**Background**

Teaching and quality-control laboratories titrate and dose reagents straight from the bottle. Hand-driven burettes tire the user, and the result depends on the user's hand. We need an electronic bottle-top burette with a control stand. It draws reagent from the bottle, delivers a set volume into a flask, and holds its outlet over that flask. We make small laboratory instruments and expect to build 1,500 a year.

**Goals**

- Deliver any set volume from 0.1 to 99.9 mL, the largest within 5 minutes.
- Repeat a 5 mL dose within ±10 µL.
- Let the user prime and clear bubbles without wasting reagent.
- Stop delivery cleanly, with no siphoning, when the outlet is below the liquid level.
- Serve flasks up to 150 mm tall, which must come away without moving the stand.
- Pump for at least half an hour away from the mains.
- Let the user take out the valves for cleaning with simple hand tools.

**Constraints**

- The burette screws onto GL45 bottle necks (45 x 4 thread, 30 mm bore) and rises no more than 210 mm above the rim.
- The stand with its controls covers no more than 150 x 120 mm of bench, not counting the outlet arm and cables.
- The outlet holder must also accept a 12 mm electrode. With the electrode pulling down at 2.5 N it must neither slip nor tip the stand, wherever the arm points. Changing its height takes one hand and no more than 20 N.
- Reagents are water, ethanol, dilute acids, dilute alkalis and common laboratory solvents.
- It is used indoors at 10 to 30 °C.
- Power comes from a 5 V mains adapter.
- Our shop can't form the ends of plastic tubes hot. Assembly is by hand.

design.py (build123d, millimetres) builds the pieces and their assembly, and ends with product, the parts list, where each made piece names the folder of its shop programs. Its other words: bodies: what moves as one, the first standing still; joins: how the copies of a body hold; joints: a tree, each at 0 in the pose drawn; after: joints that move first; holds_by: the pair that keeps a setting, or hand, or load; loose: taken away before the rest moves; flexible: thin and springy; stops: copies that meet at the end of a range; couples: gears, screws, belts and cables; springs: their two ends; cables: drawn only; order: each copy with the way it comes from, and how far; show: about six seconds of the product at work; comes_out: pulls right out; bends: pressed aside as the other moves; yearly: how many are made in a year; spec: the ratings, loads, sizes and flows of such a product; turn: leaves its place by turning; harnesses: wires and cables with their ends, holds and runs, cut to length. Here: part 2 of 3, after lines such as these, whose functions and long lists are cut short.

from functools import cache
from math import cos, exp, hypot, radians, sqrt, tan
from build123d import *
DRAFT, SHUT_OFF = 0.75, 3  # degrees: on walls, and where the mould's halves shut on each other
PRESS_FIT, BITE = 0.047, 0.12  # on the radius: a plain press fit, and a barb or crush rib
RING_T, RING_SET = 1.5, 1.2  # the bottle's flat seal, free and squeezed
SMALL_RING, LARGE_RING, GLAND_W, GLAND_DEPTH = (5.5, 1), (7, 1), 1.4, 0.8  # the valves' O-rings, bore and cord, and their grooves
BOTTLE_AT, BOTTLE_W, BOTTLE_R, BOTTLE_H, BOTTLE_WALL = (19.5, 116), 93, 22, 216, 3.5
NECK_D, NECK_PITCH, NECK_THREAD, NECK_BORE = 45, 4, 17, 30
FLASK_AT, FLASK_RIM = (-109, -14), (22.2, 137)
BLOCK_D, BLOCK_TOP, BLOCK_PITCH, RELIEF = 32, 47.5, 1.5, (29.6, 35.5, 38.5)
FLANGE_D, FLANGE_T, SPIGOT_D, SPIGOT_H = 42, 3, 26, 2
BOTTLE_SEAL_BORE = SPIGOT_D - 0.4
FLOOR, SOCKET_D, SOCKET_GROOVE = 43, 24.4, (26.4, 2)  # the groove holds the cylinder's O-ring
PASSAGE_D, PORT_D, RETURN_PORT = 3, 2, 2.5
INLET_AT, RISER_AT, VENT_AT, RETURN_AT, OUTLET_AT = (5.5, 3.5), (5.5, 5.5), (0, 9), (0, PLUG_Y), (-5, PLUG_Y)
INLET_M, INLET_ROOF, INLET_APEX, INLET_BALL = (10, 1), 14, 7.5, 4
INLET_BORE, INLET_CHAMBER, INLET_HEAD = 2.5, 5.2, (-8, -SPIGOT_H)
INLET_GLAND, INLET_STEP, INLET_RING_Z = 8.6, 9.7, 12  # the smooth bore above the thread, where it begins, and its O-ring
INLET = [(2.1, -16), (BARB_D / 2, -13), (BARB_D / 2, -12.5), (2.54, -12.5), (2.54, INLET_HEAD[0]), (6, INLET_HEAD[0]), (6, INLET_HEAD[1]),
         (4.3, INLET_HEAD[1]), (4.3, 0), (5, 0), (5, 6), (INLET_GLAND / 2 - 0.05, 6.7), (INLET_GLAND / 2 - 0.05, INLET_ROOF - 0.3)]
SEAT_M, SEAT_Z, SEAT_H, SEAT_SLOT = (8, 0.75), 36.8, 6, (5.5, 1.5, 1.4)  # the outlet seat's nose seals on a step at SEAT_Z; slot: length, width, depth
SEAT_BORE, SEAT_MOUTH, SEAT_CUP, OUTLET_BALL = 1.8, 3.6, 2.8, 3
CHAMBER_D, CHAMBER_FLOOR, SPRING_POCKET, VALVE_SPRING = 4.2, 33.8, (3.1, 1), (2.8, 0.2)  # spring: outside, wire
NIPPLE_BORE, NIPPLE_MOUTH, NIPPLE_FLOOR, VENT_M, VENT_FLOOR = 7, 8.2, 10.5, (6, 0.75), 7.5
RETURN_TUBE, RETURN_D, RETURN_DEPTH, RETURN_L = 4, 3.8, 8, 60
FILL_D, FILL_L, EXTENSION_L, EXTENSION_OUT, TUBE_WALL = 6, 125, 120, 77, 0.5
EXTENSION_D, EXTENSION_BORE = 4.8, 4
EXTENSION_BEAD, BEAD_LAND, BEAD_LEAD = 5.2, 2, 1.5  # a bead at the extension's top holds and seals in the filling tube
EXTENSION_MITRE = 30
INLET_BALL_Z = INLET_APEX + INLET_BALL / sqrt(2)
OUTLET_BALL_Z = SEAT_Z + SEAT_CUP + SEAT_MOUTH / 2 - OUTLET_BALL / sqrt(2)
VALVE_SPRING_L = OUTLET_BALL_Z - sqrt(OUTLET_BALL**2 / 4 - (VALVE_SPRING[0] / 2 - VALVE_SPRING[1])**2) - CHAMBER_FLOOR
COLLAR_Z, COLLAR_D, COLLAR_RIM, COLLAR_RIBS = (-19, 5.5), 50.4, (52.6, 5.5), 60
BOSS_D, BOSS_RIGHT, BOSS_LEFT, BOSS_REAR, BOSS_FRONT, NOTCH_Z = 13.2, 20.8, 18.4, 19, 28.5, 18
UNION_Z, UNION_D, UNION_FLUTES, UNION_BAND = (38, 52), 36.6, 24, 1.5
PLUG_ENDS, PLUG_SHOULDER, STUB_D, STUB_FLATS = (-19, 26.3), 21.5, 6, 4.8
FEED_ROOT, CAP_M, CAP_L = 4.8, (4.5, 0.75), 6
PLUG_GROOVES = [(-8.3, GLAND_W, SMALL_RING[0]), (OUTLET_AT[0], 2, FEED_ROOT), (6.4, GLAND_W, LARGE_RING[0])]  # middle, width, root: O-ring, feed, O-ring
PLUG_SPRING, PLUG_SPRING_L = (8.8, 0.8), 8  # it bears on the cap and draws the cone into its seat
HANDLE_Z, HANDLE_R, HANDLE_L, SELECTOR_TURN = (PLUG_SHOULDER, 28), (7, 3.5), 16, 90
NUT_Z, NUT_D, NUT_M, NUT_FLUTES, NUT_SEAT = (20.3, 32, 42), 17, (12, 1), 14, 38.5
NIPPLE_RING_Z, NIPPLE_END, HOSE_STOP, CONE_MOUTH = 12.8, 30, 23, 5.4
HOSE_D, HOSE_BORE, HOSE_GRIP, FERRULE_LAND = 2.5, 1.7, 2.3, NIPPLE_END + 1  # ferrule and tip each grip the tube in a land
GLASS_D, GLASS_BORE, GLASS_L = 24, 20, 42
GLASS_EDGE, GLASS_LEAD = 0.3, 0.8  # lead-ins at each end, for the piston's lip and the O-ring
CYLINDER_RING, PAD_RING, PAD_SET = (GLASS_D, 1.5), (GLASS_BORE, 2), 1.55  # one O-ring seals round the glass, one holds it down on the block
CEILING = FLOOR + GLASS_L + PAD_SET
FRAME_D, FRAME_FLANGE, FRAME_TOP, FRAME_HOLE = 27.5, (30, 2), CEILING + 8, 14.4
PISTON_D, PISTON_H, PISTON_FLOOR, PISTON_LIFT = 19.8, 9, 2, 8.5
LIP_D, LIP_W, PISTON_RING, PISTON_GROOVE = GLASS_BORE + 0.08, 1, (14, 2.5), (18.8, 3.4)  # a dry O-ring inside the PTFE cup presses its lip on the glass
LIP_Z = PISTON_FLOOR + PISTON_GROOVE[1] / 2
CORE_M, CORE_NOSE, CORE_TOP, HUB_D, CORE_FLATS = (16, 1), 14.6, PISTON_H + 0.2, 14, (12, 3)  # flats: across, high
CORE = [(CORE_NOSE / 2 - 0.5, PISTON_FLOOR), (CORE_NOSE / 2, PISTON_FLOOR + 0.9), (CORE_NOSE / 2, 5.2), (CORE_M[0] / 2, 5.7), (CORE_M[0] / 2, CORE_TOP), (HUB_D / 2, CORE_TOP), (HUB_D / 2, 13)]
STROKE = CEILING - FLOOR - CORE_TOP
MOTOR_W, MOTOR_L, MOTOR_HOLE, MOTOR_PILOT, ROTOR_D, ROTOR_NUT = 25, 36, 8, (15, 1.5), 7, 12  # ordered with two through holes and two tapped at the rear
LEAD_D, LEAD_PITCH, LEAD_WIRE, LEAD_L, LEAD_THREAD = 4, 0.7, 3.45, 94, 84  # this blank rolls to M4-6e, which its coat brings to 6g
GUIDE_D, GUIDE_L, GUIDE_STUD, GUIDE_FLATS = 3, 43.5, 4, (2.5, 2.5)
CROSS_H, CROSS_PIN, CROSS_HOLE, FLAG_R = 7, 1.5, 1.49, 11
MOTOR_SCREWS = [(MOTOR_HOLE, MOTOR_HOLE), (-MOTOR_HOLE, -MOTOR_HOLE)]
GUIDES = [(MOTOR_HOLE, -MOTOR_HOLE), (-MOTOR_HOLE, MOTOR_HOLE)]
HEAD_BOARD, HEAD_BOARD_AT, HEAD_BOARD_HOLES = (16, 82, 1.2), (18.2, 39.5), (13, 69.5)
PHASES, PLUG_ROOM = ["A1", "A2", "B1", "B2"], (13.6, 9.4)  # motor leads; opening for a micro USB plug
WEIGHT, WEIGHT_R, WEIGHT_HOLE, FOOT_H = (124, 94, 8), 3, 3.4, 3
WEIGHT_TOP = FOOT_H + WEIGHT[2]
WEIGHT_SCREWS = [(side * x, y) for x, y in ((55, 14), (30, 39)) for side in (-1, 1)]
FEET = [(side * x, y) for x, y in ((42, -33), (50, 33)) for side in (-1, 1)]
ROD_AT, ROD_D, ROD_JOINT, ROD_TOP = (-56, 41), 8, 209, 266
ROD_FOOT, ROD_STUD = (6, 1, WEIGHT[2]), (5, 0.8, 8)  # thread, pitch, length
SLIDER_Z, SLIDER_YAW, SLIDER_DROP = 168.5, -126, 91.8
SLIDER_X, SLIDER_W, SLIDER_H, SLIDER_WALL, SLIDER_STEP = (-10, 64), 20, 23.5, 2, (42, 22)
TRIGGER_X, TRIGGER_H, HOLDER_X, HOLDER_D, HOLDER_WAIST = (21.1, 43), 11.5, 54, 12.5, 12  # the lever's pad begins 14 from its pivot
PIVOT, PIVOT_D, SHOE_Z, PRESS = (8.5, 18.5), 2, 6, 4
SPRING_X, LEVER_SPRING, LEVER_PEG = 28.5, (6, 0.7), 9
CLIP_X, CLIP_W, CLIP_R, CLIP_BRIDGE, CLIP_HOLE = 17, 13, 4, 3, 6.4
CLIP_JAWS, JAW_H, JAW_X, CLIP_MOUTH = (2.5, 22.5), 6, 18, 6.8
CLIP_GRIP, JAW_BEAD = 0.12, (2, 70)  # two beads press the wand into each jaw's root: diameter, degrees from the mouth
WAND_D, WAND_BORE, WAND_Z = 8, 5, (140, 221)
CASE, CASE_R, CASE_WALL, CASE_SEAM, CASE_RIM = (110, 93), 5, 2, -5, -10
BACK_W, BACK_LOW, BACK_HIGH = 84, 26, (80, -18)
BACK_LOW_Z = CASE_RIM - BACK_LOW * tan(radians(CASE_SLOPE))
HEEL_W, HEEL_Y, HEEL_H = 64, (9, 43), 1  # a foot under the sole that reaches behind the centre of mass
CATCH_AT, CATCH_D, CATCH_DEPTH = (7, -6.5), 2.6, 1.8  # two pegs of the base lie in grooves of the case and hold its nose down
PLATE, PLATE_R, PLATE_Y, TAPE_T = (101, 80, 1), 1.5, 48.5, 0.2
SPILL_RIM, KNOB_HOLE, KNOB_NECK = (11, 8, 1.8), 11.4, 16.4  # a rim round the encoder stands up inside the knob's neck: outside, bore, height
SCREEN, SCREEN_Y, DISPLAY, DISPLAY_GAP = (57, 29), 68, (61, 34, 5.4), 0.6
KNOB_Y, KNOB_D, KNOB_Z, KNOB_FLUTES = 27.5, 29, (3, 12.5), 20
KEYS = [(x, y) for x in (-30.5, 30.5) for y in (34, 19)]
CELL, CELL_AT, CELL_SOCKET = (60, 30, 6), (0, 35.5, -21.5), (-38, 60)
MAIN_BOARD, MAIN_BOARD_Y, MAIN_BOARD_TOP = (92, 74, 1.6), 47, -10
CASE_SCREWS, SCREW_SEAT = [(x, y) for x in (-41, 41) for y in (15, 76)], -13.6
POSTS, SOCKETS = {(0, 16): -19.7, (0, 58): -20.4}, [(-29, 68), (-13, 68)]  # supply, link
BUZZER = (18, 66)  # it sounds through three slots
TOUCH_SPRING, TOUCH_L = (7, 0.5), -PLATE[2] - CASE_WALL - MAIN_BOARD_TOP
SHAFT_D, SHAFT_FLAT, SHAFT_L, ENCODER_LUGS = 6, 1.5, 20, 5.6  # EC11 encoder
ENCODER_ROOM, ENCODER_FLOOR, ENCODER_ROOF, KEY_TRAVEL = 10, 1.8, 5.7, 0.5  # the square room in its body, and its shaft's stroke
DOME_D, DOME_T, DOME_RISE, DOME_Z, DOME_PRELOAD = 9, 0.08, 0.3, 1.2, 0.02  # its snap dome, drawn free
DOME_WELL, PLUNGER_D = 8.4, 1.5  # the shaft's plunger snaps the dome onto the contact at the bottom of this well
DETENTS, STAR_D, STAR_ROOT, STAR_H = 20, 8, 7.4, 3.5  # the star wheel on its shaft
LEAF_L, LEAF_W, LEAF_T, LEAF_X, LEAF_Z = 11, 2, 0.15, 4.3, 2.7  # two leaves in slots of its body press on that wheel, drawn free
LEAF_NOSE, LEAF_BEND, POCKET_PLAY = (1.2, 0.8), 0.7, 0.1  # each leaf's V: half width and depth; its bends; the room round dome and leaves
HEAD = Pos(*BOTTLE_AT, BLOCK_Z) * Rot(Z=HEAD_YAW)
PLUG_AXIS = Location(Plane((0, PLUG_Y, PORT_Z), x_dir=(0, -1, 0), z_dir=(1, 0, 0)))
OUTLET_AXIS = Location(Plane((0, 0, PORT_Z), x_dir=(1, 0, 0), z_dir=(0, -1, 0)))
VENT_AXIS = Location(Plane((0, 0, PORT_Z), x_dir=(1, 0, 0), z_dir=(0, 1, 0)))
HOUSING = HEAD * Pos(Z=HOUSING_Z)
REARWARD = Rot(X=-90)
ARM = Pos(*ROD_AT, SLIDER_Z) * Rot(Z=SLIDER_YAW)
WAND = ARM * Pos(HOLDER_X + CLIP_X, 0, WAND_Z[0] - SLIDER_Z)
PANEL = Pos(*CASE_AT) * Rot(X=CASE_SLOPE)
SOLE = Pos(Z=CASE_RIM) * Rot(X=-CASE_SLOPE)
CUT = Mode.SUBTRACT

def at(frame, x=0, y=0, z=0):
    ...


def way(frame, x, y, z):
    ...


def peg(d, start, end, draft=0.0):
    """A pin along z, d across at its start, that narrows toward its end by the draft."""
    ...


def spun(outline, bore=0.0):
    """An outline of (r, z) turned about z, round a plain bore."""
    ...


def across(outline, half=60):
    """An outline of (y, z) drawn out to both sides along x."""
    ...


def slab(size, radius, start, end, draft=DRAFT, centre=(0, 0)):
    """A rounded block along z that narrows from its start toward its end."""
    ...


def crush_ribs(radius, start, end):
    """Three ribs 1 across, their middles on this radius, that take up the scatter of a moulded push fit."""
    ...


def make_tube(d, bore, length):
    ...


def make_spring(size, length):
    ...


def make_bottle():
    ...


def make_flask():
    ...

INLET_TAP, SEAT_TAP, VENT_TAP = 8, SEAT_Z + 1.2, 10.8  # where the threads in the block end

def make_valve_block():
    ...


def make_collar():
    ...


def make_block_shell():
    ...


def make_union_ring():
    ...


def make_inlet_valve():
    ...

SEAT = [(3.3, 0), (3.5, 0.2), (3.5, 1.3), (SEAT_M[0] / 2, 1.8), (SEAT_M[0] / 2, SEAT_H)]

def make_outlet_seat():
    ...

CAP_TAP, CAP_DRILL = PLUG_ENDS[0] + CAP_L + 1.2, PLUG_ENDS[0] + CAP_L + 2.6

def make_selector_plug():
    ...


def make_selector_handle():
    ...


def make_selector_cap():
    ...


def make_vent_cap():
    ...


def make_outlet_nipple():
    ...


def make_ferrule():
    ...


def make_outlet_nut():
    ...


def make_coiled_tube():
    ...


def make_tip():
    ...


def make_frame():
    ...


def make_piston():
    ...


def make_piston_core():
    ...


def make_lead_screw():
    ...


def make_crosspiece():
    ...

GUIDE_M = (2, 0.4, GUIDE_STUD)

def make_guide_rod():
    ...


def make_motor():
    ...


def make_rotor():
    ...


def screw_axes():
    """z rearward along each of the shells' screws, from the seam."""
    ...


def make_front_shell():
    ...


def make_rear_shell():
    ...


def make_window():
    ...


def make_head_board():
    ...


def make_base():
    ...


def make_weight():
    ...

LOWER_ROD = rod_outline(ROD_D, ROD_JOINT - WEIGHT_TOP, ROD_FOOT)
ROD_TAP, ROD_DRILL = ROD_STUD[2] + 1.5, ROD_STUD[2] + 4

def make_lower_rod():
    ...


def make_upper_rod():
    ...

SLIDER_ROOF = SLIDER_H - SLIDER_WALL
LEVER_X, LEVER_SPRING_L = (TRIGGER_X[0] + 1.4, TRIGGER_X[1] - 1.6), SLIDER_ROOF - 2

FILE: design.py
LEVER_NOSE = [(LEVER_X[0] - 0.3, 0), (LEVER_X[0] - 0.45, 4), (ROD_D / 2 + 1, 4), (ROD_D / 2, SHOE_Z - 1), (ROD_D / 2 + 0.02, SHOE_Z + 1), (6.2, 13), (6.4, PIVOT[1] + 1), (7.3, PIVOT[1] + 2.2), (10, PIVOT[1] + 2.2),
              (LEVER_X[0] + 2, TRIGGER_H + 1), (LEVER_X[0] + 2, 0)]  # x, z; its shoe bears flat on the rod
CLIP_TOP, CLIP_SPINE = CLIP_JAWS[1] + JAW_H, SLIDER_X[1] - HOLDER_X + 0.4
CLIP_GAP = (CLIP_SPINE + 2.2, -30, CLIP_JAWS[0] + JAW_H), (60, 30, CLIP_JAWS[1])  # between the jaws


def slider_body(wall=0.0):
    size, centre = (SLIDER_X[1] - SLIDER_X[0] - 2 * wall, SLIDER_W - 2 * wall), (sum(SLIDER_X) / 2, 0)
    step = Pos(SLIDER_STEP[0] - wall, -SLIDER_W, SLIDER_STEP[1] - wall) * Solid.make_box(40, 2 * SLIDER_W, 5)
    body = slab(size, 5.5 - wall, 0, SLIDER_H - wall, centre=centre)
    rim = body.faces().sort_by(Axis.Z)[-1].edges()
    return (body.fillet(wall / 2, rim) if wall else body.chamfer(1, None, rim)) - step


def trigger_notch():
    return slab((TRIGGER_X[1] - TRIGGER_X[0], 4 * SLIDER_W), 1, 0, TRIGGER_H, SHUT_OFF, (sum(TRIGGER_X) / 2, 0))


def make_slider():
    stop = LEVER_PEG + (SPRING_X + 1.7 - PIVOT[0]) * tan(radians(PRESS)) + 0.05
    with BuildPart() as slider:
        add(slider_body())
        add(slider_body(SLIDER_WALL), mode=CUT)
        add(trigger_notch(), mode=CUT)
        add(peg(11.2, SLIDER_ROOF, SLIDER_ROOF - 3, DRAFT))
        add(peg(ROD_D + 0.15, SLIDER_H, 0, -0.55), mode=CUT)
        with Locations((HOLDER_X, 0)):
            add([peg(16.6, 0, SLIDER_STEP[1] - 1, -0.55), slab((9, 17), 4, 0, SLIDER_STEP[1] - 1, 0, (4, 0))])
            add([peg(HOLDER_D, SLIDER_STEP[1], HOLDER_WAIST, 0.55), peg(HOLDER_D - 0.12, HOLDER_WAIST, 0, -0.55)], mode=CUT)  # holds a 12 mm electrode or the wand clip
            add(peg(HOLDER_D + 1, SLIDER_STEP[1], SLIDER_STEP[1] - 1, 45), mode=CUT)
        add(Pos(SPRING_X, 0) * peg(4, SLIDER_ROOF, stop, DRAFT))  # guides the spring and stops the lever
    return slider.part


def make_lever_cradle():
    """Closes the slider from below, from the rod to the lever's pad, and carries the lever's pin."""
    half, start, end = SLIDER_W / 2 - SLIDER_WALL - 0.1, SLIDER_X[0] + SLIDER_WALL + 0.1, TRIGGER_X[0]
    with BuildPart() as piece:
        add(slab((40, 2 * half), 3.5, 0, SLIDER_ROOF, centre=(start + 20, 0)))
        chamfer(piece.faces().sort_by(Axis.Z)[-1].edges(), 0.8)
        add(Pos(end, -20, 0) * Rot(Y=-DRAFT) * Pos(Z=-5) * Solid.make_box(40, 40, 40), mode=CUT)
        add([slab((60, 9), 1, 2, SLIDER_H, -DRAFT / 1.5), *[slab((40, 2 * half - 3.6), 1, 2, SLIDER_H, -DRAFT / 1.5, (x, 0)) for x in (-14, 32)]], mode=CUT)  # thick cheeks keep both ends of the pin
        add([peg(ROD_D + 0.2, 0, 2), Pos(PIVOT[0], 0, PIVOT[1]) * REARWARD * peg(PIVOT_D + 0.15, -20, 20)], mode=CUT)
        add(slab((PIVOT_D + 0.15, 40), 0.3, PIVOT[1], SLIDER_H, -1, (PIVOT[0], 0)), mode=CUT)
    return piece.part


def make_lever():
    start, end = LEVER_X
    centre, (x, z) = ((start + end) / 2, 0), PIVOT
    with BuildPart() as lever:
        add([slab((end - start, SLIDER_W), 1, 0, 4, centre=centre), slab((end - start - 0.2, 14.8), 1, 0, TRIGGER_H + 1.5, centre=centre)])
        add(Rot(Z=-90) * across(LEVER_NOSE) & slab((60, 3.6), 1, 0, SLIDER_H, 0.6))
        add(slab((end - start - 4.2, 10.6), 1, 2, SLIDER_H, -DRAFT, (centre[0] + 0.2, 0)), mode=CUT)
        add(Pos(SPRING_X, 0) * peg(3.6, 2, LEVER_PEG, DRAFT))
        add(Pos(x, 0, z) * REARWARD * peg(PIVOT_D + 0.1, -5, 5), mode=CUT)
    return lever.part


def jaw_opening(start, end):
    """The room in a jaw, with its two beads and its flared mouth; it widens toward its end."""
    bead, angle = JAW_BEAD
    with BuildPart() as opening:
        for z, more in ((start, 0), (end, 0.06)):
            half = CLIP_MOUTH / 2 + more
            mouth = [(JAW_X, half), (JAW_X + 4.4, half), (JAW_X + 7.5, half + 1.5)]
            with BuildSketch(Plane.XY.offset(z)):
                Polygon(*[(x, -y) for x, y in mouth], *mouth[::-1], align=None)
                with Locations((JAW_X, 0)):
                    Circle(JAW_X - CLIP_X + WAND_D / 2 - CLIP_GRIP / 2 + more)
                with Locations((CLIP_X, 0)), PolarLocations((WAND_D + bead) / 2 - CLIP_GRIP, 2, -angle, 4 * angle):
                    Circle(bead / 2 - more, mode=CUT)
        loft(ruled=True)
    return opening.part


def make_wand_clip():
    seat, low, under = SLIDER_STEP[1], CLIP_JAWS[0], CLIP_TOP - CLIP_BRIDGE
    over_slider = [(-CLIP_W, 0), (-CLIP_W, seat), (1.1, seat), (1.2, under), (CLIP_SPINE - 0.15, under), (CLIP_SPINE + 0.1, 0)]
    with BuildPart() as clip:
        with BuildSketch(Plane.XY.offset(CLIP_TOP)) as plan:
            with Locations((JAW_X, 0)):
                Rectangle(JAW_X + CLIP_W / 2, CLIP_W, align=(Align.MAX, Align.CENTER))
                Circle(CLIP_W / 2)
            fillet(plan.vertices().group_by(Axis.X)[0], CLIP_R)
        extrude(-plan.sketch.face(), CLIP_TOP - low, taper=0.55)
        add([Rot(Z=-90) * across(over_slider), Pos(CLIP_GAP[0]) * Solid.make_box(*(b - a for a, b in zip(*CLIP_GAP)))], mode=CUT)
        add([peg(HOLDER_D + 2 * PRESS_FIT, under, seat), peg(HOLDER_D + 2 * PRESS_FIT, seat, seat - 8, 0.55), *crush_ribs(HOLDER_D / 2 + BITE - 0.47, under, seat - 6)])
        add([peg(9.4, seat - 8, under + 0.5, DRAFT), peg(CLIP_HOLE, under, CLIP_TOP, DRAFT)], mode=CUT)
        add([jaw_opening(CLIP_JAWS[1], CLIP_TOP), jaw_opening(low + JAW_H, low)], mode=CUT)
        add(slab((7, 4), 1.5, CLIP_TOP, CLIP_TOP - 1.2, 3, (CLIP_SPINE + 2, 0)), mode=CUT)  # a hollow behind the wand
    return clip.part


# ---------------------------------------------------------------- controller
def catch_grooves(wall=0.0, top=CASE_SEAM):
    """The grooves for the base's pegs, open toward the nose; or the pads round them."""
    y, z = CATCH_AT
    size = (2 * CATCH_DEPTH + 2 * wall, 2 * y + CATCH_D + 1 + 2 * wall)
    return [slab(size, 0.5 + wall, z - CATCH_D / 2 - 0.2 - 4 * wall, top, 0.6 if wall else -1, (side * CASE[0] / 2, 0)) for side in (-1, 1)]


def make_upper_case():
    centre, under, lip = (0, CASE[1] / 2), -PLATE[2] - CASE_WALL, CASE_SEAM - 1.5
    with BuildPart() as case:
        add(slab([v - 2 * CASE_WALL - 0.4 for v in CASE], CASE_R - CASE_WALL, CASE_SEAM, lip, 3, centre))  # a lip behind the seam
        add(catch_grooves(1.9), mode=CUT)
        add(slab(CASE, CASE_R, CASE_SEAM, 0, 1.5, centre))
        chamfer(case.faces().sort_by(Axis.Z)[-1].edges(), 1.8)
        add(slab([v - 2 * CASE_WALL - 2.5 for v in CASE], CASE_R - CASE_WALL - 1, lip, under, 1.5, centre), mode=CUT)
        add(slab([v + 0.3 for v in PLATE], 1.6, -PLATE[2] - TAPE_T, 1, -1, (0, PLATE_Y)), mode=CUT)
        add(slab([v + 0.6 for v in DISPLAY], 0.5, CASE_SEAM, 0, 0, (0, SCREEN_Y)), mode=CUT)
        with Locations((0, KNOB_Y)):
            add(peg(SPILL_RIM[0], under, SPILL_RIM[2], 1))
            add(peg(SPILL_RIM[1], under, SPILL_RIM[2], 1), mode=CUT)
        with Locations(*KEYS):  # seats for the touch springs
            add(peg(5.6, under, under - 2.5, 1))
            add(peg(3.4, under - 2.5, under, 1), mode=CUT)
        with Locations(*CASE_SCREWS):
            add(peg(6.2, under, MAIN_BOARD_TOP, DRAFT))
            add(peg(2.35, MAIN_BOARD_TOP, under - 0.3), mode=CUT)
    return case.part


@cache
def back_body(wall=0.0):
    """The lower case: a rim, bevelled sides, a level sole with its foot, and a wedge back."""
    low, high = Vector(0, BACK_LOW, BACK_LOW_Z), Vector(0, *BACK_HIGH)
    back = Plane((low + high) / 2, x_dir=(1, 0, 0), z_dir=Vector(1, 0, 0).cross(high - low))
    rings = [(Plane((0, CASE[1] / 2, CASE_SEAM)), CASE[0] - 2 * wall, CASE[1] - 2 * wall),
             (Plane((0, CASE[1] / 2, CASE_RIM + 0.5 * wall)), CASE[0] - 2 * wall - 0.3, CASE[1] - 2 * wall - 0.3),
             (back.offset(wall), BACK_W - wall, (high - low).length - 0.7 * wall)]
    toe, heel, tread = HEEL_Y[0] + 0.4 * wall, HEEL_Y[1] - wall, wall - HEEL_H
    foot = across([(toe - 3, tread + 3), (toe, tread), (heel + 1, tread), (heel + 1, tread + 16), (heel - 12, tread + 16)])
    foot &= slab((HEEL_W - 2 * wall, 2 * heel), 3.5 - wall, -2 * HEEL_H, 20, -1)
    if wall:
        foot = foot.solid().fillet(wall / 2, foot.faces().sort_by(Axis.Z)[0].edges())
    with BuildPart() as body:
        for plane, width, length in rings:
            with BuildSketch(plane):
                RectangleRounded(width, length, CASE_R - wall)
        loft(ruled=True)
        if wall:
            fillet(body.faces().sort_by_distance(back.origin)[0].edges(), wall)
        add(SOLE * foot)
        if not wall:
            fillet(body.edges(Select.NEW), CASE_WALL / 2)
    return body.part


def make_lower_case():
    board = MAIN_BOARD_TOP - MAIN_BOARD[2]
    ribs = [slab((1.1, CELL[1] + 8), 0.3, CELL_AT[2] + 3, -36, -0.6, (x, CELL_AT[1])) for x in (-18, 18)]  # the cell's bed
    with BuildPart() as case:
        add(back_body())
        add(back_body(CASE_WALL), mode=CUT)
        for places, d in ((CASE_SCREWS, 8.4), (POSTS, 5)):
            for place in places:
                add(Pos(*place) * peg(d, board, -32, -DRAFT) & back_body(1))
        for inside in (*ribs, *catch_grooves(1.5)):
            add(inside & back_body(1))
        add([*catch_grooves(), Pos(CELL_AT) * slab([v + 0.6 for v in CELL], 0.5, 0, CELL[2], -1)], mode=CUT)
        with Locations(*CASE_SCREWS):
            add([peg(3.2, board, -32), peg(5.9, SCREW_SEAT, -32, -DRAFT)], mode=CUT)
        add([Pos(*place) * peg(2.8, board, floor, DRAFT) for place, floor in POSTS.items()], mode=CUT)
        with Locations(BUZZER), GridLocations(3.6, 1, 3, 1):
            add(slab((1.6, 8), 0.7, board, -32, -1), mode=CUT)
        for place in SOCKETS:
            add(slab(PLUG_ROOM, 1, board, -32, -1, place), mode=CUT)
    return case.part


def make_faceplate(thickness=PLATE[2]):
    """One clear pane over screen and keys, printed from behind."""
    with BuildPart() as plate:
        add(slab(PLATE, PLATE_R, 0, thickness, 0, (0, PLATE_Y)))
        add(Pos(0, KNOB_Y) * peg(KNOB_HOLE, 0, thickness), mode=CUT)
    return plate.part


def make_face_tape():
    """Black double-sided tape that holds the faceplate and seals it all round."""
    with BuildPart() as tape:
        add(make_faceplate(TAPE_T))
        add(slab(SCREEN, 1, 0, TAPE_T, 0, (0, SCREEN_Y)), mode=CUT)
    return tape.part


def make_main_board():
    with BuildPart() as board:
        add(slab(MAIN_BOARD, 3, 0, MAIN_BOARD[2], 0, (0, MAIN_BOARD_Y)))
        with Locations(*CASE_SCREWS):
            add(peg(3.2, 0, MAIN_BOARD[2]), mode=CUT)
        with Locations(*[(0, KNOB_Y + side * ENCODER_LUGS) for side in (-1, 1)]):
            add(peg(2.6, 0, MAIN_BOARD[2]), mode=CUT)
    return board.part


DISPLAY_PINS = -DISPLAY[1] / 2 + 2


def make_display():
    top = -PLATE[2] - DISPLAY_GAP - MAIN_BOARD_TOP
    with BuildPart() as display:
        add(slab(DISPLAY, 0.5, top - DISPLAY[2], top, 0))
        add([slab((20.3, 2.5), 0.2, 0, top - 1, 0, (0, DISPLAY_PINS)), slab((40, 2.5), 0.2, 0, top - 1, 0, (0, -DISPLAY_PINS - 2))])  # pin strip, foot
    return display.part


def make_encoder():
    with BuildPart() as encoder:
        add([slab((12, 12), 0.5, 0, 6.5, 0), peg(7, 6.5, 11.5)])
        add([peg(SHAFT_D + 0.06, ENCODER_ROOF, 11.5), slab((ENCODER_ROOM, ENCODER_ROOM), 0.3, ENCODER_FLOOR, ENCODER_ROOF, 0),
             peg(DOME_D + POCKET_PLAY, DOME_Z, ENCODER_FLOOR), peg(DOME_WELL, DOME_Z + DOME_RISE - DOME_PRELOAD - KEY_TRAVEL, DOME_Z)], mode=CUT)
        with BuildSketch(Plane.XY.offset(LEAF_Z)):
            with PolarLocations(LEAF_X, 2):
                Rectangle(LEAF_T + POCKET_PLAY, LEAF_L + POCKET_PLAY, align=(Align.MAX, Align.CENTER))
        extrude(amount=LEAF_W + POCKET_PLAY, mode=CUT)
    return encoder.part


def shaft(d, start, end):
    return peg(d, start, end) - Pos(SHAFT_FLAT, -d, SHAFT_L - 7) * Solid.make_box(d, 2 * d, 10)


def make_encoder_shaft():
    """The dome holds its star wheel up against the body's roof."""
    with BuildPart() as spindle:
        add([shaft(SHAFT_D, ENCODER_ROOF, SHAFT_L), peg(PLUNGER_D, DOME_Z + DOME_RISE + DOME_T - DOME_PRELOAD, ENCODER_ROOF)])
        with BuildSketch(Plane.XY.offset(ENCODER_ROOF)):
            Polygon(*[at(Rot(Z=180 * k / DETENTS), d / 2) for k, d in enumerate((STAR_ROOT, STAR_D) * DETENTS)], align=None)
        extrude(amount=-STAR_H)
    return spindle.part


def make_snap_dome():
    radius = DOME_D**2 / (8 * DOME_RISE) + DOME_RISE / 2
    with BuildPart() as dome:
        with BuildSketch(Plane.XZ):
            with Locations((0, DOME_RISE - radius)):
                Circle(radius + DOME_T)
                Circle(radius, mode=CUT)
            Rectangle(DOME_D / 2, DOME_D, align=(Align.MIN, Align.CENTER), mode=Mode.INTERSECT)
        revolve(axis=Axis.Z)
    return dome.part


def make_detent_leaf():
    """Its back lies at x = 0, and its nose points along -x."""
    half, depth = LEAF_NOSE
    with BuildPart() as leaf:
        with BuildSketch(Pos(X=-LEAF_T / 2)):
            with BuildLine():
                FilletPolyline((0, -LEAF_L / 2), (0, -half), (-depth, 0), (0, half), (0, LEAF_L / 2), radius=LEAF_BEND)
            trace(line_width=LEAF_T)
        extrude(amount=LEAF_W)
    return leaf.part


def make_knob():
    low, top = KNOB_Z
    with BuildPart() as knob:
        add(peg(KNOB_D, low, top, 1.5))
        chamfer(knob.edges().sort_by(Axis.Z)[-1], 1)
        with PolarLocations(KNOB_D / 2 + 0.5, KNOB_FLUTES, 180 / KNOB_FLUTES):
            add(peg(2.2, low, top, -1), mode=CUT)
        add(peg(KNOB_D - 4.4, low, top - 2.2, 1.5), mode=CUT)
        add(peg(KNOB_NECK, top - 2, 0.9, DRAFT))
        add(peg(KNOB_NECK - 2.4, 0.9, top - 2.2, DRAFT), mode=CUT)
        add(peg(10, top - 2, low - 0.5, DRAFT))
        add(Pos(Z=MAIN_BOARD_TOP) * shaft(SHAFT_D, SHAFT_L - 6.5, SHAFT_L), mode=CUT)
        add(crush_ribs(SHAFT_D / 2 - BITE + 0.5, MAIN_BOARD_TOP + SHAFT_L, MAIN_BOARD_TOP + SHAFT_L - 6))
        add(peg(SHAFT_D + 0.6, low - 0.5, MAIN_BOARD_TOP + SHAFT_L - 6.5, 2), mode=CUT)
    return knob.part


# ---------------------------------------------------------------- standard parts
def make_screw(d, length, head, height, pointed=True):
    with BuildPart() as screw:
        add(spun([(0.2, -length), (d / 2, 0.8 * d - length), (d / 2, 0)]) if pointed else peg(d, -length, 0))
        add(peg(head, 0, height))
        fillet(screw.edges().sort_by(Axis.Z)[-1], height * (0.45 if pointed else 0.1))
    return screw.part


def make_o_ring(bore, cord):
    return Solid.make_torus((bore + cord) / 2, cord / 2)


def make_bottle_seal():
    return make_tube(FLANGE_D, BOTTLE_SEAL_BORE, RING_T)


def glass_side(d, edge):
    return [(d / 2 + edge, 0), (d / 2, GLASS_LEAD), (d / 2, GLASS_L - GLASS_LEAD), (d / 2 + edge, GLASS_L)]


GLASS_INSIDE, GLASS_OUTSIDE = glass_side(GLASS_BORE, GLASS_EDGE), glass_side(GLASS_D, -GLASS_EDGE)

def make_cylinder():
    with BuildPart() as cylinder:
        add(spun(GLASS_OUTSIDE))
        add(spun(GLASS_INSIDE), mode=CUT)
    return cylinder.part


TUBES = {"filling": (FILL_D, FILL_D - 2 * TUBE_WALL, FILL_L),
         "return": (RETURN_TUBE, PASSAGE_D, RETURN_L), "wand": (WAND_D, WAND_BORE, WAND_Z[1] - WAND_Z[0])}  # outside, bore, length
EXTENSION = [(EXTENSION_D / 2, -EXTENSION_D / 2), (EXTENSION_D / 2, EXTENSION_L - BEAD_LAND - 2 * BEAD_LEAD), (EXTENSION_BEAD / 2, EXTENSION_L - BEAD_LAND - BEAD_LEAD),
             (EXTENSION_BEAD / 2, EXTENSION_L - BEAD_LEAD), (EXTENSION_D / 2, EXTENSION_L)]


def make_tube_extension():
    """Cut on the slant, so that the bottle's floor can't shut it."""
    with BuildPart() as tube:
        add(spun(EXTENSION, EXTENSION_BORE))
        split(bisect_by=Plane.XY.rotated((0, -EXTENSION_MITRE, 0)))
    return tube.part


SELECTOR, OUTLET = HEAD * PLUG_AXIS, HEAD * OUTLET_AXIS
PISTON_AT = HEAD * Pos(Z=FLOOR + PISTON_LIFT)
CROSS_AT = PISTON_AT * Pos(Z=PISTON_FLOOR + LEAD_L - CROSS_H) * Rot(Z=-45)
MOTOR_AT = HEAD * Pos(Z=FRAME_TOP)
HEAD_BOARD_PLACE = HOUSING * Location(Plane((0, *HEAD_BOARD_AT), x_dir=(-1, 0, 0), z_dir=(0, 1, 0)))
BOARD_TOP = PANEL * Pos(Z=MAIN_BOARD_TOP)
FILL_AT = HEAD * Pos(*INLET_AT, INLET_HEAD[0] - FILL_L)
FLIP = Rot(X=180)

if __name__ == "__main__":
    small_ring, large_ring, guide_rod = make_o_ring(*SMALL_RING), make_o_ring(*LARGE_RING), make_guide_rod()
    motor_screw, board_screw, shell_screw = make_screw(2, 40, 3.8, 2, False), make_screw(2, 6, 3.8, 1.65), make_screw(2.2, 9.5, 4.2, 1.8)
    weight_screw, case_screw = make_screw(2.9, 16, 5.5, 2.4), make_screw(2.9, 9.5, 5.5, 2.4)
    foot, touch_spring = peg(10, 0, -FOOT_H, 15), make_spring(TOUCH_SPRING, TOUCH_L)
    assembly = Compound(children=[
        Pos() * make_base(),  # Base-1
        Pos(Z=FOOT_H) * make_weight(),  # Weight-1
        *[Pos(*p, FOOT_H) * FLIP * weight_screw for p in WEIGHT_SCREWS],  # Weight screw
        *[Pos(*p, FOOT_H) * foot for p in FEET],  # Foot
        Pos(*ROD_AT, WEIGHT_TOP) * make_lower_rod(),  # Lower rod-1
        Pos(*ROD_AT, ROD_JOINT) * make_upper_rod(),  # Upper rod-1
        ARM * make_slider(),  # Slider-1
        ARM * make_lever_cradle(),  # Lever cradle-1
        ARM * make_lever(),  # Clamp lever-1
        ARM * Pos(PIVOT[0], -7, PIVOT[1]) * REARWARD * peg(PIVOT_D, 0, 14),  # Lever pin-1
        ARM * Pos(SPRING_X, 0, 2) * make_spring(LEVER_SPRING, LEVER_SPRING_L),  # Lever spring-1
        ARM * Pos(HOLDER_X, 0) * make_wand_clip(),  # Wand clip-1
        WAND * make_tube(*TUBES["wand"]),  # Wand-1
        WAND * make_tip(),  # Tip-1
        Pos() * make_coiled_tube(),  # Coiled tube-1
        PANEL * make_upper_case(),  # Upper case-1
        PANEL * make_lower_case(),  # Lower case-1
        PANEL * Pos(Z=-PLATE[2]) * make_faceplate(),  # Faceplate-1
        PANEL * Pos(Z=-PLATE[2] - TAPE_T) * make_face_tape(),  # Face tape-1
        PANEL * Pos(CELL_AT) * slab(CELL, 1, 0, CELL[2], 0),  # Cell-1
        BOARD_TOP * Pos(Z=-MAIN_BOARD[2]) * make_main_board(),  # Main board-1
        BOARD_TOP * Pos(0, SCREEN_Y) * make_display(),  # Display-1
        BOARD_TOP * Pos(0, KNOB_Y) * make_encoder(),  # Encoder-1
        BOARD_TOP * Pos(0, KNOB_Y) * make_encoder_shaft(),  # Encoder shaft-1
        BOARD_TOP * Pos(0, KNOB_Y, DOME_Z) * make_snap_dome(),  # Snap dome-1
        *[BOARD_TOP * Pos(0, KNOB_Y, LEAF_Z) * place * make_detent_leaf() for place in PolarLocations(LEAF_X, 2)],  # Detent leaf
        PANEL * Pos(0, KNOB_Y) * make_knob(),  # Knob-1
        *[BOARD_TOP * Pos(*p) * touch_spring for p in KEYS],  # Touch spring
        *[PANEL * Pos(*p, SCREW_SEAT) * FLIP * case_screw for p in CASE_SCREWS],  # Case screw
        Pos(*BOTTLE_AT) * make_bottle(),  # Bottle-1
        Pos(*FLASK_AT) * make_flask(),  # Flask-1
        HEAD * make_valve_block(),  # Valve block-1
        HEAD * Pos(Z=-RING_T) * make_bottle_seal(),  # Bottle seal-1
        HEAD * make_collar(),  # Collar-1
        HEAD * make_block_shell(),  # Block shell-1
        HEAD * Pos(*INLET_AT) * make_inlet_valve(),  # Inlet valve-1
        HEAD * Pos(*INLET_AT, INLET_RING_Z) * large_ring,  # Inlet O-ring-1
        HEAD * Pos(*INLET_AT, INLET_BALL_Z) * Solid.make_sphere(INLET_BALL / 2),  # Inlet ball-1
        HEAD * Pos(*OUTLET_AT, SEAT_Z) * make_outlet_seat(),  # Outlet seat-1
        HEAD * Pos(*OUTLET_AT, OUTLET_BALL_Z) * Solid.make_sphere(OUTLET_BALL / 2),  # Outlet ball-1
        HEAD * Pos(*OUTLET_AT, CHAMBER_FLOOR) * make_spring(VALVE_SPRING, VALVE_SPRING_L),  # Valve spring-1
        SELECTOR * make_selector_plug(),  # Selector plug-1
        SELECTOR * Pos(Z=PLUG_GROOVES[0][0]) * small_ring,  # Plug O-ring-1
        SELECTOR * Pos(Z=PLUG_GROOVES[2][0]) * large_ring,  # Large plug O-ring-1
        SELECTOR * Pos(Z=PLUG_ENDS[0]) * make_spring(PLUG_SPRING, PLUG_SPRING_L),  # Plug spring-1
        SELECTOR * make_selector_handle(),  # Selector handle-1
        SELECTOR * Pos(Z=PLUG_ENDS[0]) * make_selector_cap(),  # Selector cap-1
        HEAD * VENT_AXIS * Pos(Z=BOSS_REAR) * make_vent_cap(),  # Vent cap-1
        OUTLET * make_outlet_nipple(),  # Outlet nipple-1
        OUTLET * Pos(Z=NIPPLE_RING_Z) * small_ring,  # Nipple O-ring-1
        OUTLET * make_ferrule(),  # Ferrule-1
        OUTLET * make_outlet_nut(),  # Outlet nut-1
        FILL_AT * make_tube(*TUBES["filling"]),  # Filling tube-1
        FILL_AT * Pos(Z=-EXTENSION_OUT) * make_tube_extension(),  # Tube extension-1
        HEAD * Pos(*RETURN_AT, RETURN_DEPTH - SPIGOT_H - RETURN_L) * make_tube(*TUBES["return"]),  # Return tube-1
        HEAD * Pos(Z=FLOOR) * make_cylinder(),  # Cylinder-1
        HEAD * Pos(Z=FLOOR + SOCKET_GROOVE[1] / 2) * make_o_ring(*CYLINDER_RING),  # Cylinder seal-1
        HEAD * Pos(Z=CEILING - PAD_SET / 2) * make_o_ring(*PAD_RING),  # Cylinder pad-1
        HEAD * make_frame(),  # Frame-1
        HEAD * make_union_ring(),  # Union ring-1
        PISTON_AT * make_piston(),  # Piston-1
        PISTON_AT * Pos(Z=LIP_Z) * make_o_ring(*PISTON_RING),  # Piston O-ring-1
        PISTON_AT * Rot(Z=-45) * make_piston_core(),  # Piston core-1
        PISTON_AT * Pos(Z=PISTON_FLOOR) * Rot(Z=-45) * make_lead_screw(),  # Lead screw-1
        CROSS_AT * make_crosspiece(),  # Crosspiece-1
        CROSS_AT * Pos(0, -4, CROSS_H / 2) * REARWARD * peg(CROSS_PIN, 0, 8),  # Cross pin-1
        MOTOR_AT * make_motor(),  # Motor-1
        MOTOR_AT * make_rotor(),  # Motor rotor-1
        *[MOTOR_AT * Pos(*p, MOTOR_L) * motor_screw for p in MOTOR_SCREWS],  # Motor screw
        *[MOTOR_AT * Pos(*p, MOTOR_L) * guide_rod for p in GUIDES],  # Guide rod
        HOUSING * make_front_shell(),  # Front shell-1
        HOUSING * make_rear_shell(),  # Rear shell-1
        HOUSING * make_window(),  # Window-1
        *[HOUSING * axis * Pos(Z=5.3) * shell_screw for axis in screw_axes()],  # Shell screw
        HEAD_BOARD_PLACE * make_head_board(),  # Head board-1
        *[HEAD_BOARD_PLACE * Pos(0, y) * FLIP * board_screw for y in HEAD_BOARD_HOLES],  # Board screw
    ])

WHITE, BLUE, BLACK = "#f3f3f0 plastic", "#1c3f9e plastic", "#101012 plastic"
UP, DOWN, REAR, FRONT = [0, 0, 1], [0, 0, -1], way(HEAD, 0, 1, 0), way(HEAD, 0, -1, 0)
FACE, BACK = way(PANEL, 0, 0, 1), way(PANEL, 0, 0, -1)
PLUG_WAY, UNHOOK = way(SELECTOR, 0, 0, 1), 15  # tipped forward by so many degrees, the controller slides off its pegs
INLET_LIFT, OUTLET_LIFT = INLET_ROOF - INLET_BALL_Z - INLET_BALL / 2, 1
EXTENSION_IN = FILL_L + INLET[0][1] - INLET_HEAD[0] - EXTENSION_L + EXTENSION_OUT
IN_CYLINDER = at(HEAD, z=FLOOR + 2)
TURNS = 360 / LEAD_PITCH  # degrees of the rotor a millimetre of the piston


def made(name, material, finish, **more):
    return {name: {"folder": name.lower().replace(" ", "_"), "material": material, "finish": finish, **more}}


def thread(male, size, start, end, frame=Pos()):
    return {"male": male, "d": size[0], "pitch": size[1], "from": at(frame, z=start), "to": at(frame, z=end)}


def copies(name, count):
    return [f"{name}-{k + 1}" for k in range(count)]


def put(names, source=None, travel=0, **more):
    names = [names] if isinstance(names, str) else names
    return {"put": names, **({"from": source, "travel": travel} if source is not None else {}), **more}


def flow(inlet, outlet, opened, shut):
    return {"of": "water", "bar": 1, "bore": 1, "in": inlet, "out": outlet, "open": opened, "shut": shut}


def act(name, joint, start, end, grip, place, hold, by, curve):
    return {"act": name, "joint": joint, "from": start, "to": end, "grip": grip, "at": place, "hold": hold, "by": by, "curve": curve, "source": "worked"}


NECK_M, BLOCK_M, LEAD_M = (NECK_D, NECK_PITCH), (BLOCK_D, BLOCK_PITCH), (LEAD_D, LEAD_PITCH)
MOTOR = "stepper motor 25 x 25 x 36 with M4 nut in its rotor, 5 ohm, 60 N mm at 0.7 A, run at 0.5 A 2.6 W"
ENCODER = f"rotary encoder EC11, {DETENTS} detents, 12 N mm, with push switch, 4.3 N"
DETENT_PAIRS = [[leaf, "Encoder shaft-1"] for leaf in copies("Detent leaf", 2)]
PLUG_RINGS = ["Plug O-ring-1", "Large plug O-ring-1"]
USB_CABLE = {"kind": "USB cable", "d": 3.5, "amps": 1.2}
THREADS = {
    "Bottle": [thread(True, NECK_M, BOTTLE_H, BOTTLE_H - NECK_THREAD)],
    "Collar": [thread(False, NECK_M, COLLAR_Z[0], 0)],
    "Union ring": [thread(False, BLOCK_M, UNION_Z[0], BLOCK_TOP + 1)],
    "Outlet nut": [thread(False, NUT_M, NUT_Z[0], NIPPLE_END + 0.5)],
    "Block shell": [thread(True, NUT_M, BOSS_FRONT, NUT_Z[0] - 0.5, OUTLET_AXIS)],
    "Selector cap": [thread(True, CAP_M, 0, CAP_L)],
    "Vent cap": [thread(True, VENT_M, 0, -7)],
}

product = {
    "name": "Electronic bottle-top dispenser with control stand",
    "yearly": 1500,
    "pieces": {
        **made("Base", "ABS", WHITE),
        **made("Weight", "mild steel S235", "zinc steel", threads=[thread(False, ROD_FOOT, 0, WEIGHT[2], Pos(*ROD_AT))]),
        **made("Lower rod", "stainless steel 303", "stainless steel",
               threads=[thread(True, ROD_FOOT, -ROD_FOOT[2], -1.5), thread(False, ROD_STUD, LOWER_ROD[-1][1], LOWER_ROD[-1][1] - ROD_TAP)]),
        **made("Upper rod", "stainless steel 303", "stainless steel", threads=[thread(True, ROD_STUD, -ROD_STUD[2], -1.2)]),
        **made("Slider", "ABS", WHITE),
        **made("Lever cradle", "ABS", WHITE),
        **made("Clamp lever", "PA6-GF30", BLACK),
        **made("Lever spring", "stainless steel 304", "stainless steel"),
        **made("Wand clip", "acetal (POM)", WHITE),
        **made("Wand", "PP", WHITE),
        **made("Tip", "PFA", "#e4e0e0 plastic"),
        **made("Coiled tube", "FEP", "clear", flexible=True, tube=HOSE_D),
        **made("Upper case", "ABS", WHITE),
        **made("Lower case", "ABS", WHITE),
        **made("Faceplate", "PC", "clear"),
        **made("Face tape", "PET", BLACK),
        **made("Main board", "FR4", "green"),
        **made("Knob", "ABS", BLACK),
        **made("Touch spring", "stainless steel 304", "tin"),
        **made("Bottle", "amber glass", "#8a3a00 glass", threads=THREADS["Bottle"]),
        **made("Flask", "borosilicate glass 3.3", "clear"),
        **made("Valve block", "PTFE", WHITE, threads=[
            thread(True, BLOCK_M, RELIEF[2], BLOCK_TOP), thread(False, INLET_M, -SPIGOT_H, INLET_TAP, Pos(*INLET_AT)),
            thread(False, SEAT_M, FLOOR, SEAT_TAP, Pos(*OUTLET_AT)), thread(False, VENT_M, BLOCK_D / 2, VENT_TAP, VENT_AXIS)]),
        **made("Bottle seal", "rubber silicone", "black rubber"),  # cut from sheet faced with PTFE, which lies on the bottle's rim
        **made("Collar", "PP", WHITE, threads=THREADS["Collar"]),
        **made("Block shell", "PP", WHITE, threads=THREADS["Block shell"]),
        **made("Inlet valve", "PTFE", WHITE, threads=[thread(True, INLET_M, 0, 6)]),
        **made("Outlet seat", "PCTFE", WHITE, threads=[thread(True, SEAT_M, SEAT[3][1], SEAT_H)]),
        **made("Valve spring", "tantalum", "steel"),
        **made("Plug spring", "stainless steel 304", "stainless steel"),
        **made("Selector plug", "PCTFE", WHITE, threads=[thread(False, CAP_M, PLUG_ENDS[0], CAP_TAP)]),
        **made("Selector handle", "PP", BLUE),
        **made("Selector cap", "PP", BLUE, threads=THREADS["Selector cap"]),
        **made("Vent cap", "PP", WHITE, threads=THREADS["Vent cap"]),
        **made("Outlet nipple", "PCTFE", WHITE),
        **made("Ferrule", "PEEK", "#c9a36a plastic"),
        **made("Outlet nut", "PP", WHITE, threads=THREADS["Outlet nut"]),
        **made("Filling tube", "FEP", "clear", flexible=True),
        **made("Tube extension", "FEP", "clear"),
        **made("Return tube", "FEP", "clear", flexible=True),
        **made("Cylinder", "borosilicate glass 3.3", "clear"),
        **made("Frame", "aluminium 6061-T6", "aluminium"),
        **made("Union ring", "PP", BLUE, threads=THREADS["Union ring"]),
        **made("Piston", "PTFE", WHITE, threads=[thread(False, CORE_M, PISTON_H, PISTON_FLOOR + PISTON_GROOVE[1])]),
        **made("Piston core", "stainless steel 303", "stainless steel", threads=[thread(True, CORE_M, CORE[3][1], CORE_TOP), thread(False, LEAD_M, CORE[0][1], CORE[-1][1])]),
        **made("Lead screw", "stainless steel 304", "stainless steel", threads=[thread(True, LEAD_M, 0, LEAD_THREAD)]),
        **made("Crosspiece", "acetal (POM)", WHITE),
        **made("Guide rod", "stainless steel 303", "stainless steel", threads=[thread(True, GUIDE_M, -GUIDE_STUD, -1.2)]),
        **made("Front shell", "ABS", WHITE),
        **made("Rear shell", "ABS", WHITE),
        **made("Window", "PC", "clear brown"),
        **made("Head board", "FR4", "green"),
        "Weight screw": {"bought": "TAPPING 2.9x16"},
        "Case screw": {"bought": "TAPPING 2.9x9.5"},
        "Shell screw": {"bought": "TAPPING 2.2x9.5"},
        "Board screw": {"bought": "TAPPING 2x6"},
        "Motor screw": {"bought": "ISO4762 M2x40"},
        "Lever pin": {"bought": "ISO2338 2x14"},
        "Cross pin": {"bought": "ISO2338 1.5x8"},
        "Foot": {"bought": "FOOT 10x3"},
        **{name: {"bought": "ORING 5.5x1", "material": "rubber FFKM"} for name in ("Plug O-ring", "Nipple O-ring")},
        **{name: {"bought": "ORING 7x1", "material": "rubber FFKM"} for name in ("Large plug O-ring", "Inlet O-ring")},
        "Cylinder seal": {"bought": "ORING 24x1.5", "material": "rubber FFKM"},
        "Cylinder pad": {"bought": "ORING 20x2", "material": "rubber FKM"},
        "Piston O-ring": {"bought": "ORING 14x2.5", "material": "rubber FKM"},
        "Inlet ball": {"bought": "ceramic valve ball 4 mm", "material": "ceramic Al2O3", "finish": "white", "grams": 0.13},
        "Outlet ball": {"bought": "ceramic valve ball 3 mm", "material": "ceramic Al2O3", "finish": "white", "grams": 0.06},
        "Motor": {"bought": MOTOR, "material": "steel", "finish": "black paint", "grams": 105,
                  "threads": [thread(False, GUIDE_M, MOTOR_L, MOTOR_L - GUIDE_STUD - 1, Pos(*p)) for p in GUIDES]},
        "Motor rotor": {"bought": MOTOR, "material": "acetal (POM)", "finish": BLACK, "grams": 2, "threads": [thread(False, LEAD_M, 0, ROTOR_NUT)]},
        "Display": {"bought": "LCD display module 128 x 64 with backlight, 5 V 0.2 W", "material": "glass", "finish": "#1e78e6 plastic", "grams": 20},
        "Cell": {"bought": "lithium polymer cell 603060, 3.7 V 1200 mAh, with protection circuit and thermistor", "material": "aluminium", "finish": "aluminium", "grams": 23},
        "Encoder": {"bought": ENCODER, "material": "steel", "finish": "zinc steel", "grams": 4},
        "Encoder shaft": {"bought": ENCODER, "material": "aluminium", "finish": "aluminium", "grams": 1.5},
        **{name: {"bought": ENCODER, "material": "stainless spring steel 301", "finish": "stainless steel", "grams": grams, "flexible": True}
           for name, grams in (("Snap dome", 0.04), ("Detent leaf", 0.027))},
    },
    "bodies": {
        "frame": ["Base-1"],  # with the bottle, which stands on the bench by itself
        "head": ["Valve block-1", "Bottle seal-1", "Block shell-1", "Inlet valve-1", "Outlet seat-1", "Valve spring-1", "Vent cap-1", "Outlet nipple-1",
                 "Ferrule-1", "Outlet nut-1", "Filling tube-1", "Return tube-1", "Cylinder-1", "Cylinder seal-1", "Cylinder pad-1", "Frame-1", "Union ring-1",
                 "Motor-1", *copies("Motor screw", 2), *copies("Guide rod", 2), "Front shell-1", "Rear shell-1", "Window-1", *copies("Shell screw", 4),
                 "Head board-1", *copies("Board screw", 2), "Coiled tube-1", "Inlet O-ring-1", "Nipple O-ring-1", "Plug spring-1"],
        "collar": ["Collar-1"],
        "extension": ["Tube extension-1"],
        "selector": ["Selector plug-1", *PLUG_RINGS, "Selector handle-1", "Selector cap-1"],
        "inlet ball": ["Inlet ball-1"],
        "outlet ball": ["Outlet ball-1"],
        "rotor": ["Motor rotor-1"],
        "piston": ["Piston-1", "Piston O-ring-1", "Piston core-1", "Lead screw-1", "Crosspiece-1", "Cross pin-1"],
        "slider": ["Slider-1", "Lever cradle-1", "Lever spring-1", "Wand clip-1"],
        "lever": ["Clamp lever-1", "Lever pin-1"],
        "wand": ["Wand-1", "Tip-1"],
        "knob": ["Encoder shaft-1", "Knob-1"],
        "flask": ["Flask-1"],
    },
    "joins": [
        *[[foot, "Weight-1", "glue"] for foot in copies("Foot", 4)],
        ["Lever cradle-1", "Slider-1", "glue"], ["Wand clip-1", "Slider-1", "press"],
        ["Tip-1", "Wand-1", "press"],
        ["Coiled tube-1", "Ferrule-1", "press"],  # the nut tightens this grip; the tube's other end is pushed into the tip
        ["Lower case-1", "Base-1", "rests"], ["Face tape-1", "Upper case-1", "glue"], ["Faceplate-1", "Face tape-1", "glue"],
        ["Cell-1", "Lower case-1", "glue"], ["Knob-1", "Encoder shaft-1", "press"],
        *[[part, "Main board-1", "solder"] for part in ("Display-1", "Encoder-1", *copies("Touch spring", 4))],
        ["Bottle seal-1", "Valve block-1", "press"], ["Return tube-1", "Valve block-1", "press"],
        ["Filling tube-1", "Inlet valve-1", "press"], ["Selector handle-1", "Selector plug-1", "press"],
        ["Cross pin-1", "Lead screw-1", "press"], ["Cross pin-1", "Crosspiece-1", "press"], ["Window-1", "Front shell-1", "glue"],
        ["Lead screw-1", "Piston core-1", "glue"], *[[rod, "Motor-1", "glue"] for rod in copies("Guide rod", 2)],  # thread lock
        *[[screw, "Frame-1", "glue"] for screw in copies("Motor screw", 2)],  # thread lock
    ],
    "joints": [
        # While the collar is slack, the head also swivels on the bottle
        {"name": "head", "type": "slide", "on": "frame", "moves": "head", "at": at(HEAD), "axis": UP, "range": [0, NECK_THREAD + 1], "comes_out": True},
        {"name": "collar", "type": "hinge", "on": "head", "moves": "collar", "at": at(HEAD), "axis": UP, "range": [0, 360 * (NECK_THREAD + 1) / NECK_PITCH]},
        {"name": "extension", "type": "slide", "on": "head", "moves": "extension", "at": at(FILL_AT), "axis": UP, "range": [0, EXTENSION_IN],
         "comes_out": True, "holds_by": ["Tube extension-1", "Filling tube-1"]},
        {"name": "selector", "type": "hinge", "on": "head", "moves": "selector", "at": at(SELECTOR), "axis": PLUG_WAY, "range": [0, SELECTOR_TURN],
         "holds_by": ["Plug O-ring-1", "Valve block-1"]},
        {"name": "inlet", "type": "slide", "on": "head", "moves": "inlet ball", "at": at(HEAD, *INLET_AT, INLET_BALL_Z), "axis": UP, "range": [0, INLET_LIFT], "holds_by": "load"},
        # The range is the ball's working lift; only its spring, going solid, would stop it
        {"name": "outlet", "type": "slide", "on": "head", "moves": "outlet ball", "at": at(HEAD, *OUTLET_AT, OUTLET_BALL_Z), "axis": DOWN, "range": [0, OUTLET_LIFT], "holds_by": "load"},
        {"name": "motor", "type": "hinge", "on": "head", "moves": "rotor", "at": at(MOTOR_AT), "axis": DOWN, "range": [-PISTON_LIFT * TURNS, (STROKE - PISTON_LIFT) * TURNS]},
        {"name": "piston", "type": "slide", "on": "head", "moves": "piston", "at": at(PISTON_AT), "axis": UP, "range": [-PISTON_LIFT, STROKE - PISTON_LIFT]},
        {"name": "lever", "type": "hinge", "on": "slider", "moves": "lever", "at": at(ARM, PIVOT[0], 0, PIVOT[1]), "axis": way(ARM, 0, -1, 0), "range": [0, PRESS]},
        # It swivels all round where bottle and tube leave it room, and the lever grips either rod
        {"name": "slider", "type": "turn-slide", "on": "frame", "moves": "slider", "at": at(ARM), "axis": UP,
         "range": {"slide": [-SLIDER_DROP, ROD_TOP - SLIDER_Z], "turn": [-150, 130]}, "after": {"lever": PRESS}, "comes_out": True, "holds_by": ["Clamp lever-1", "Lower rod-1"]},
        # The wand also slides down in its jaws, and snaps in and out sideways
        {"name": "wand", "type": "slide", "on": "slider", "moves": "wand", "at": at(WAND), "axis": UP, "range": [0, SLIDER_Z + CLIP_TOP - WAND_Z[0]],
         "comes_out": True, "holds_by": ["Wand clip-1", "Wand-1"]},
        # The encoder turns without end
        {"name": "knob", "type": "turn-slide", "on": "frame", "moves": "knob", "at": at(PANEL, 0, KNOB_Y), "axis": BACK, "range": {"slide": [0, KEY_TRAVEL], "turn": [-360, 360]},
         "holds_by": DETENT_PAIRS[0]},
        # The flask only stands on the bench, and is taken away in any direction
        {"name": "flask", "type": "slide", "on": "frame", "moves": "flask", "at": [*FLASK_AT, 0], "axis": [-1, 0, 0], "range": [0, 100], "after": {"slider.slide": 30}, "loose": True},
    ],
    "stops": [
        {"joint": "head", "at": 0, "between": ["Bottle seal-1", "Bottle-1"]},
        {"joint": "extension", "at": EXTENSION_IN, "between": ["Tube extension-1", "Inlet valve-1"]},
        {"joint": "selector", "at": 0, "between": ["Selector handle-1", "Block shell-1"]},
        {"joint": "selector", "at": SELECTOR_TURN, "between": ["Selector handle-1", "Block shell-1"]},
        {"joint": "inlet", "at": 0, "between": ["Inlet ball-1", "Inlet valve-1"]},
        {"joint": "inlet", "at": INLET_LIFT, "between": ["Inlet ball-1", "Valve block-1"]},
        {"joint": "outlet", "at": 0, "between": ["Outlet ball-1", "Outlet seat-1"]},
        {"joint": "piston", "at": -PISTON_LIFT, "between": ["Piston-1", "Valve block-1"]},
        {"joint": "piston", "at": STROKE - PISTON_LIFT, "between": ["Piston core-1", "Frame-1"]},
        {"joint": "slider.slide", "at": -SLIDER_DROP, "between": ["Slider-1", "Upper case-1"]},
        {"joint": "lever", "at": 0, "between": ["Clamp lever-1", "Lower rod-1"]},
        {"joint": "lever", "at": PRESS, "between": ["Clamp lever-1", "Slider-1"]},
    ],
    "couples": [
        {"follows": "piston", "drive": "motor", "ratio": 1 / TURNS, "between": ["Lead screw-1", "Motor rotor-1"]},
        {"follows": "head", "drive": "collar", "ratio": NECK_PITCH / 360, "between": ["Bottle-1", "Collar-1"]},
    ],
    "bends": [["Snap dome-1", "Encoder shaft-1"], *DETENT_PAIRS],
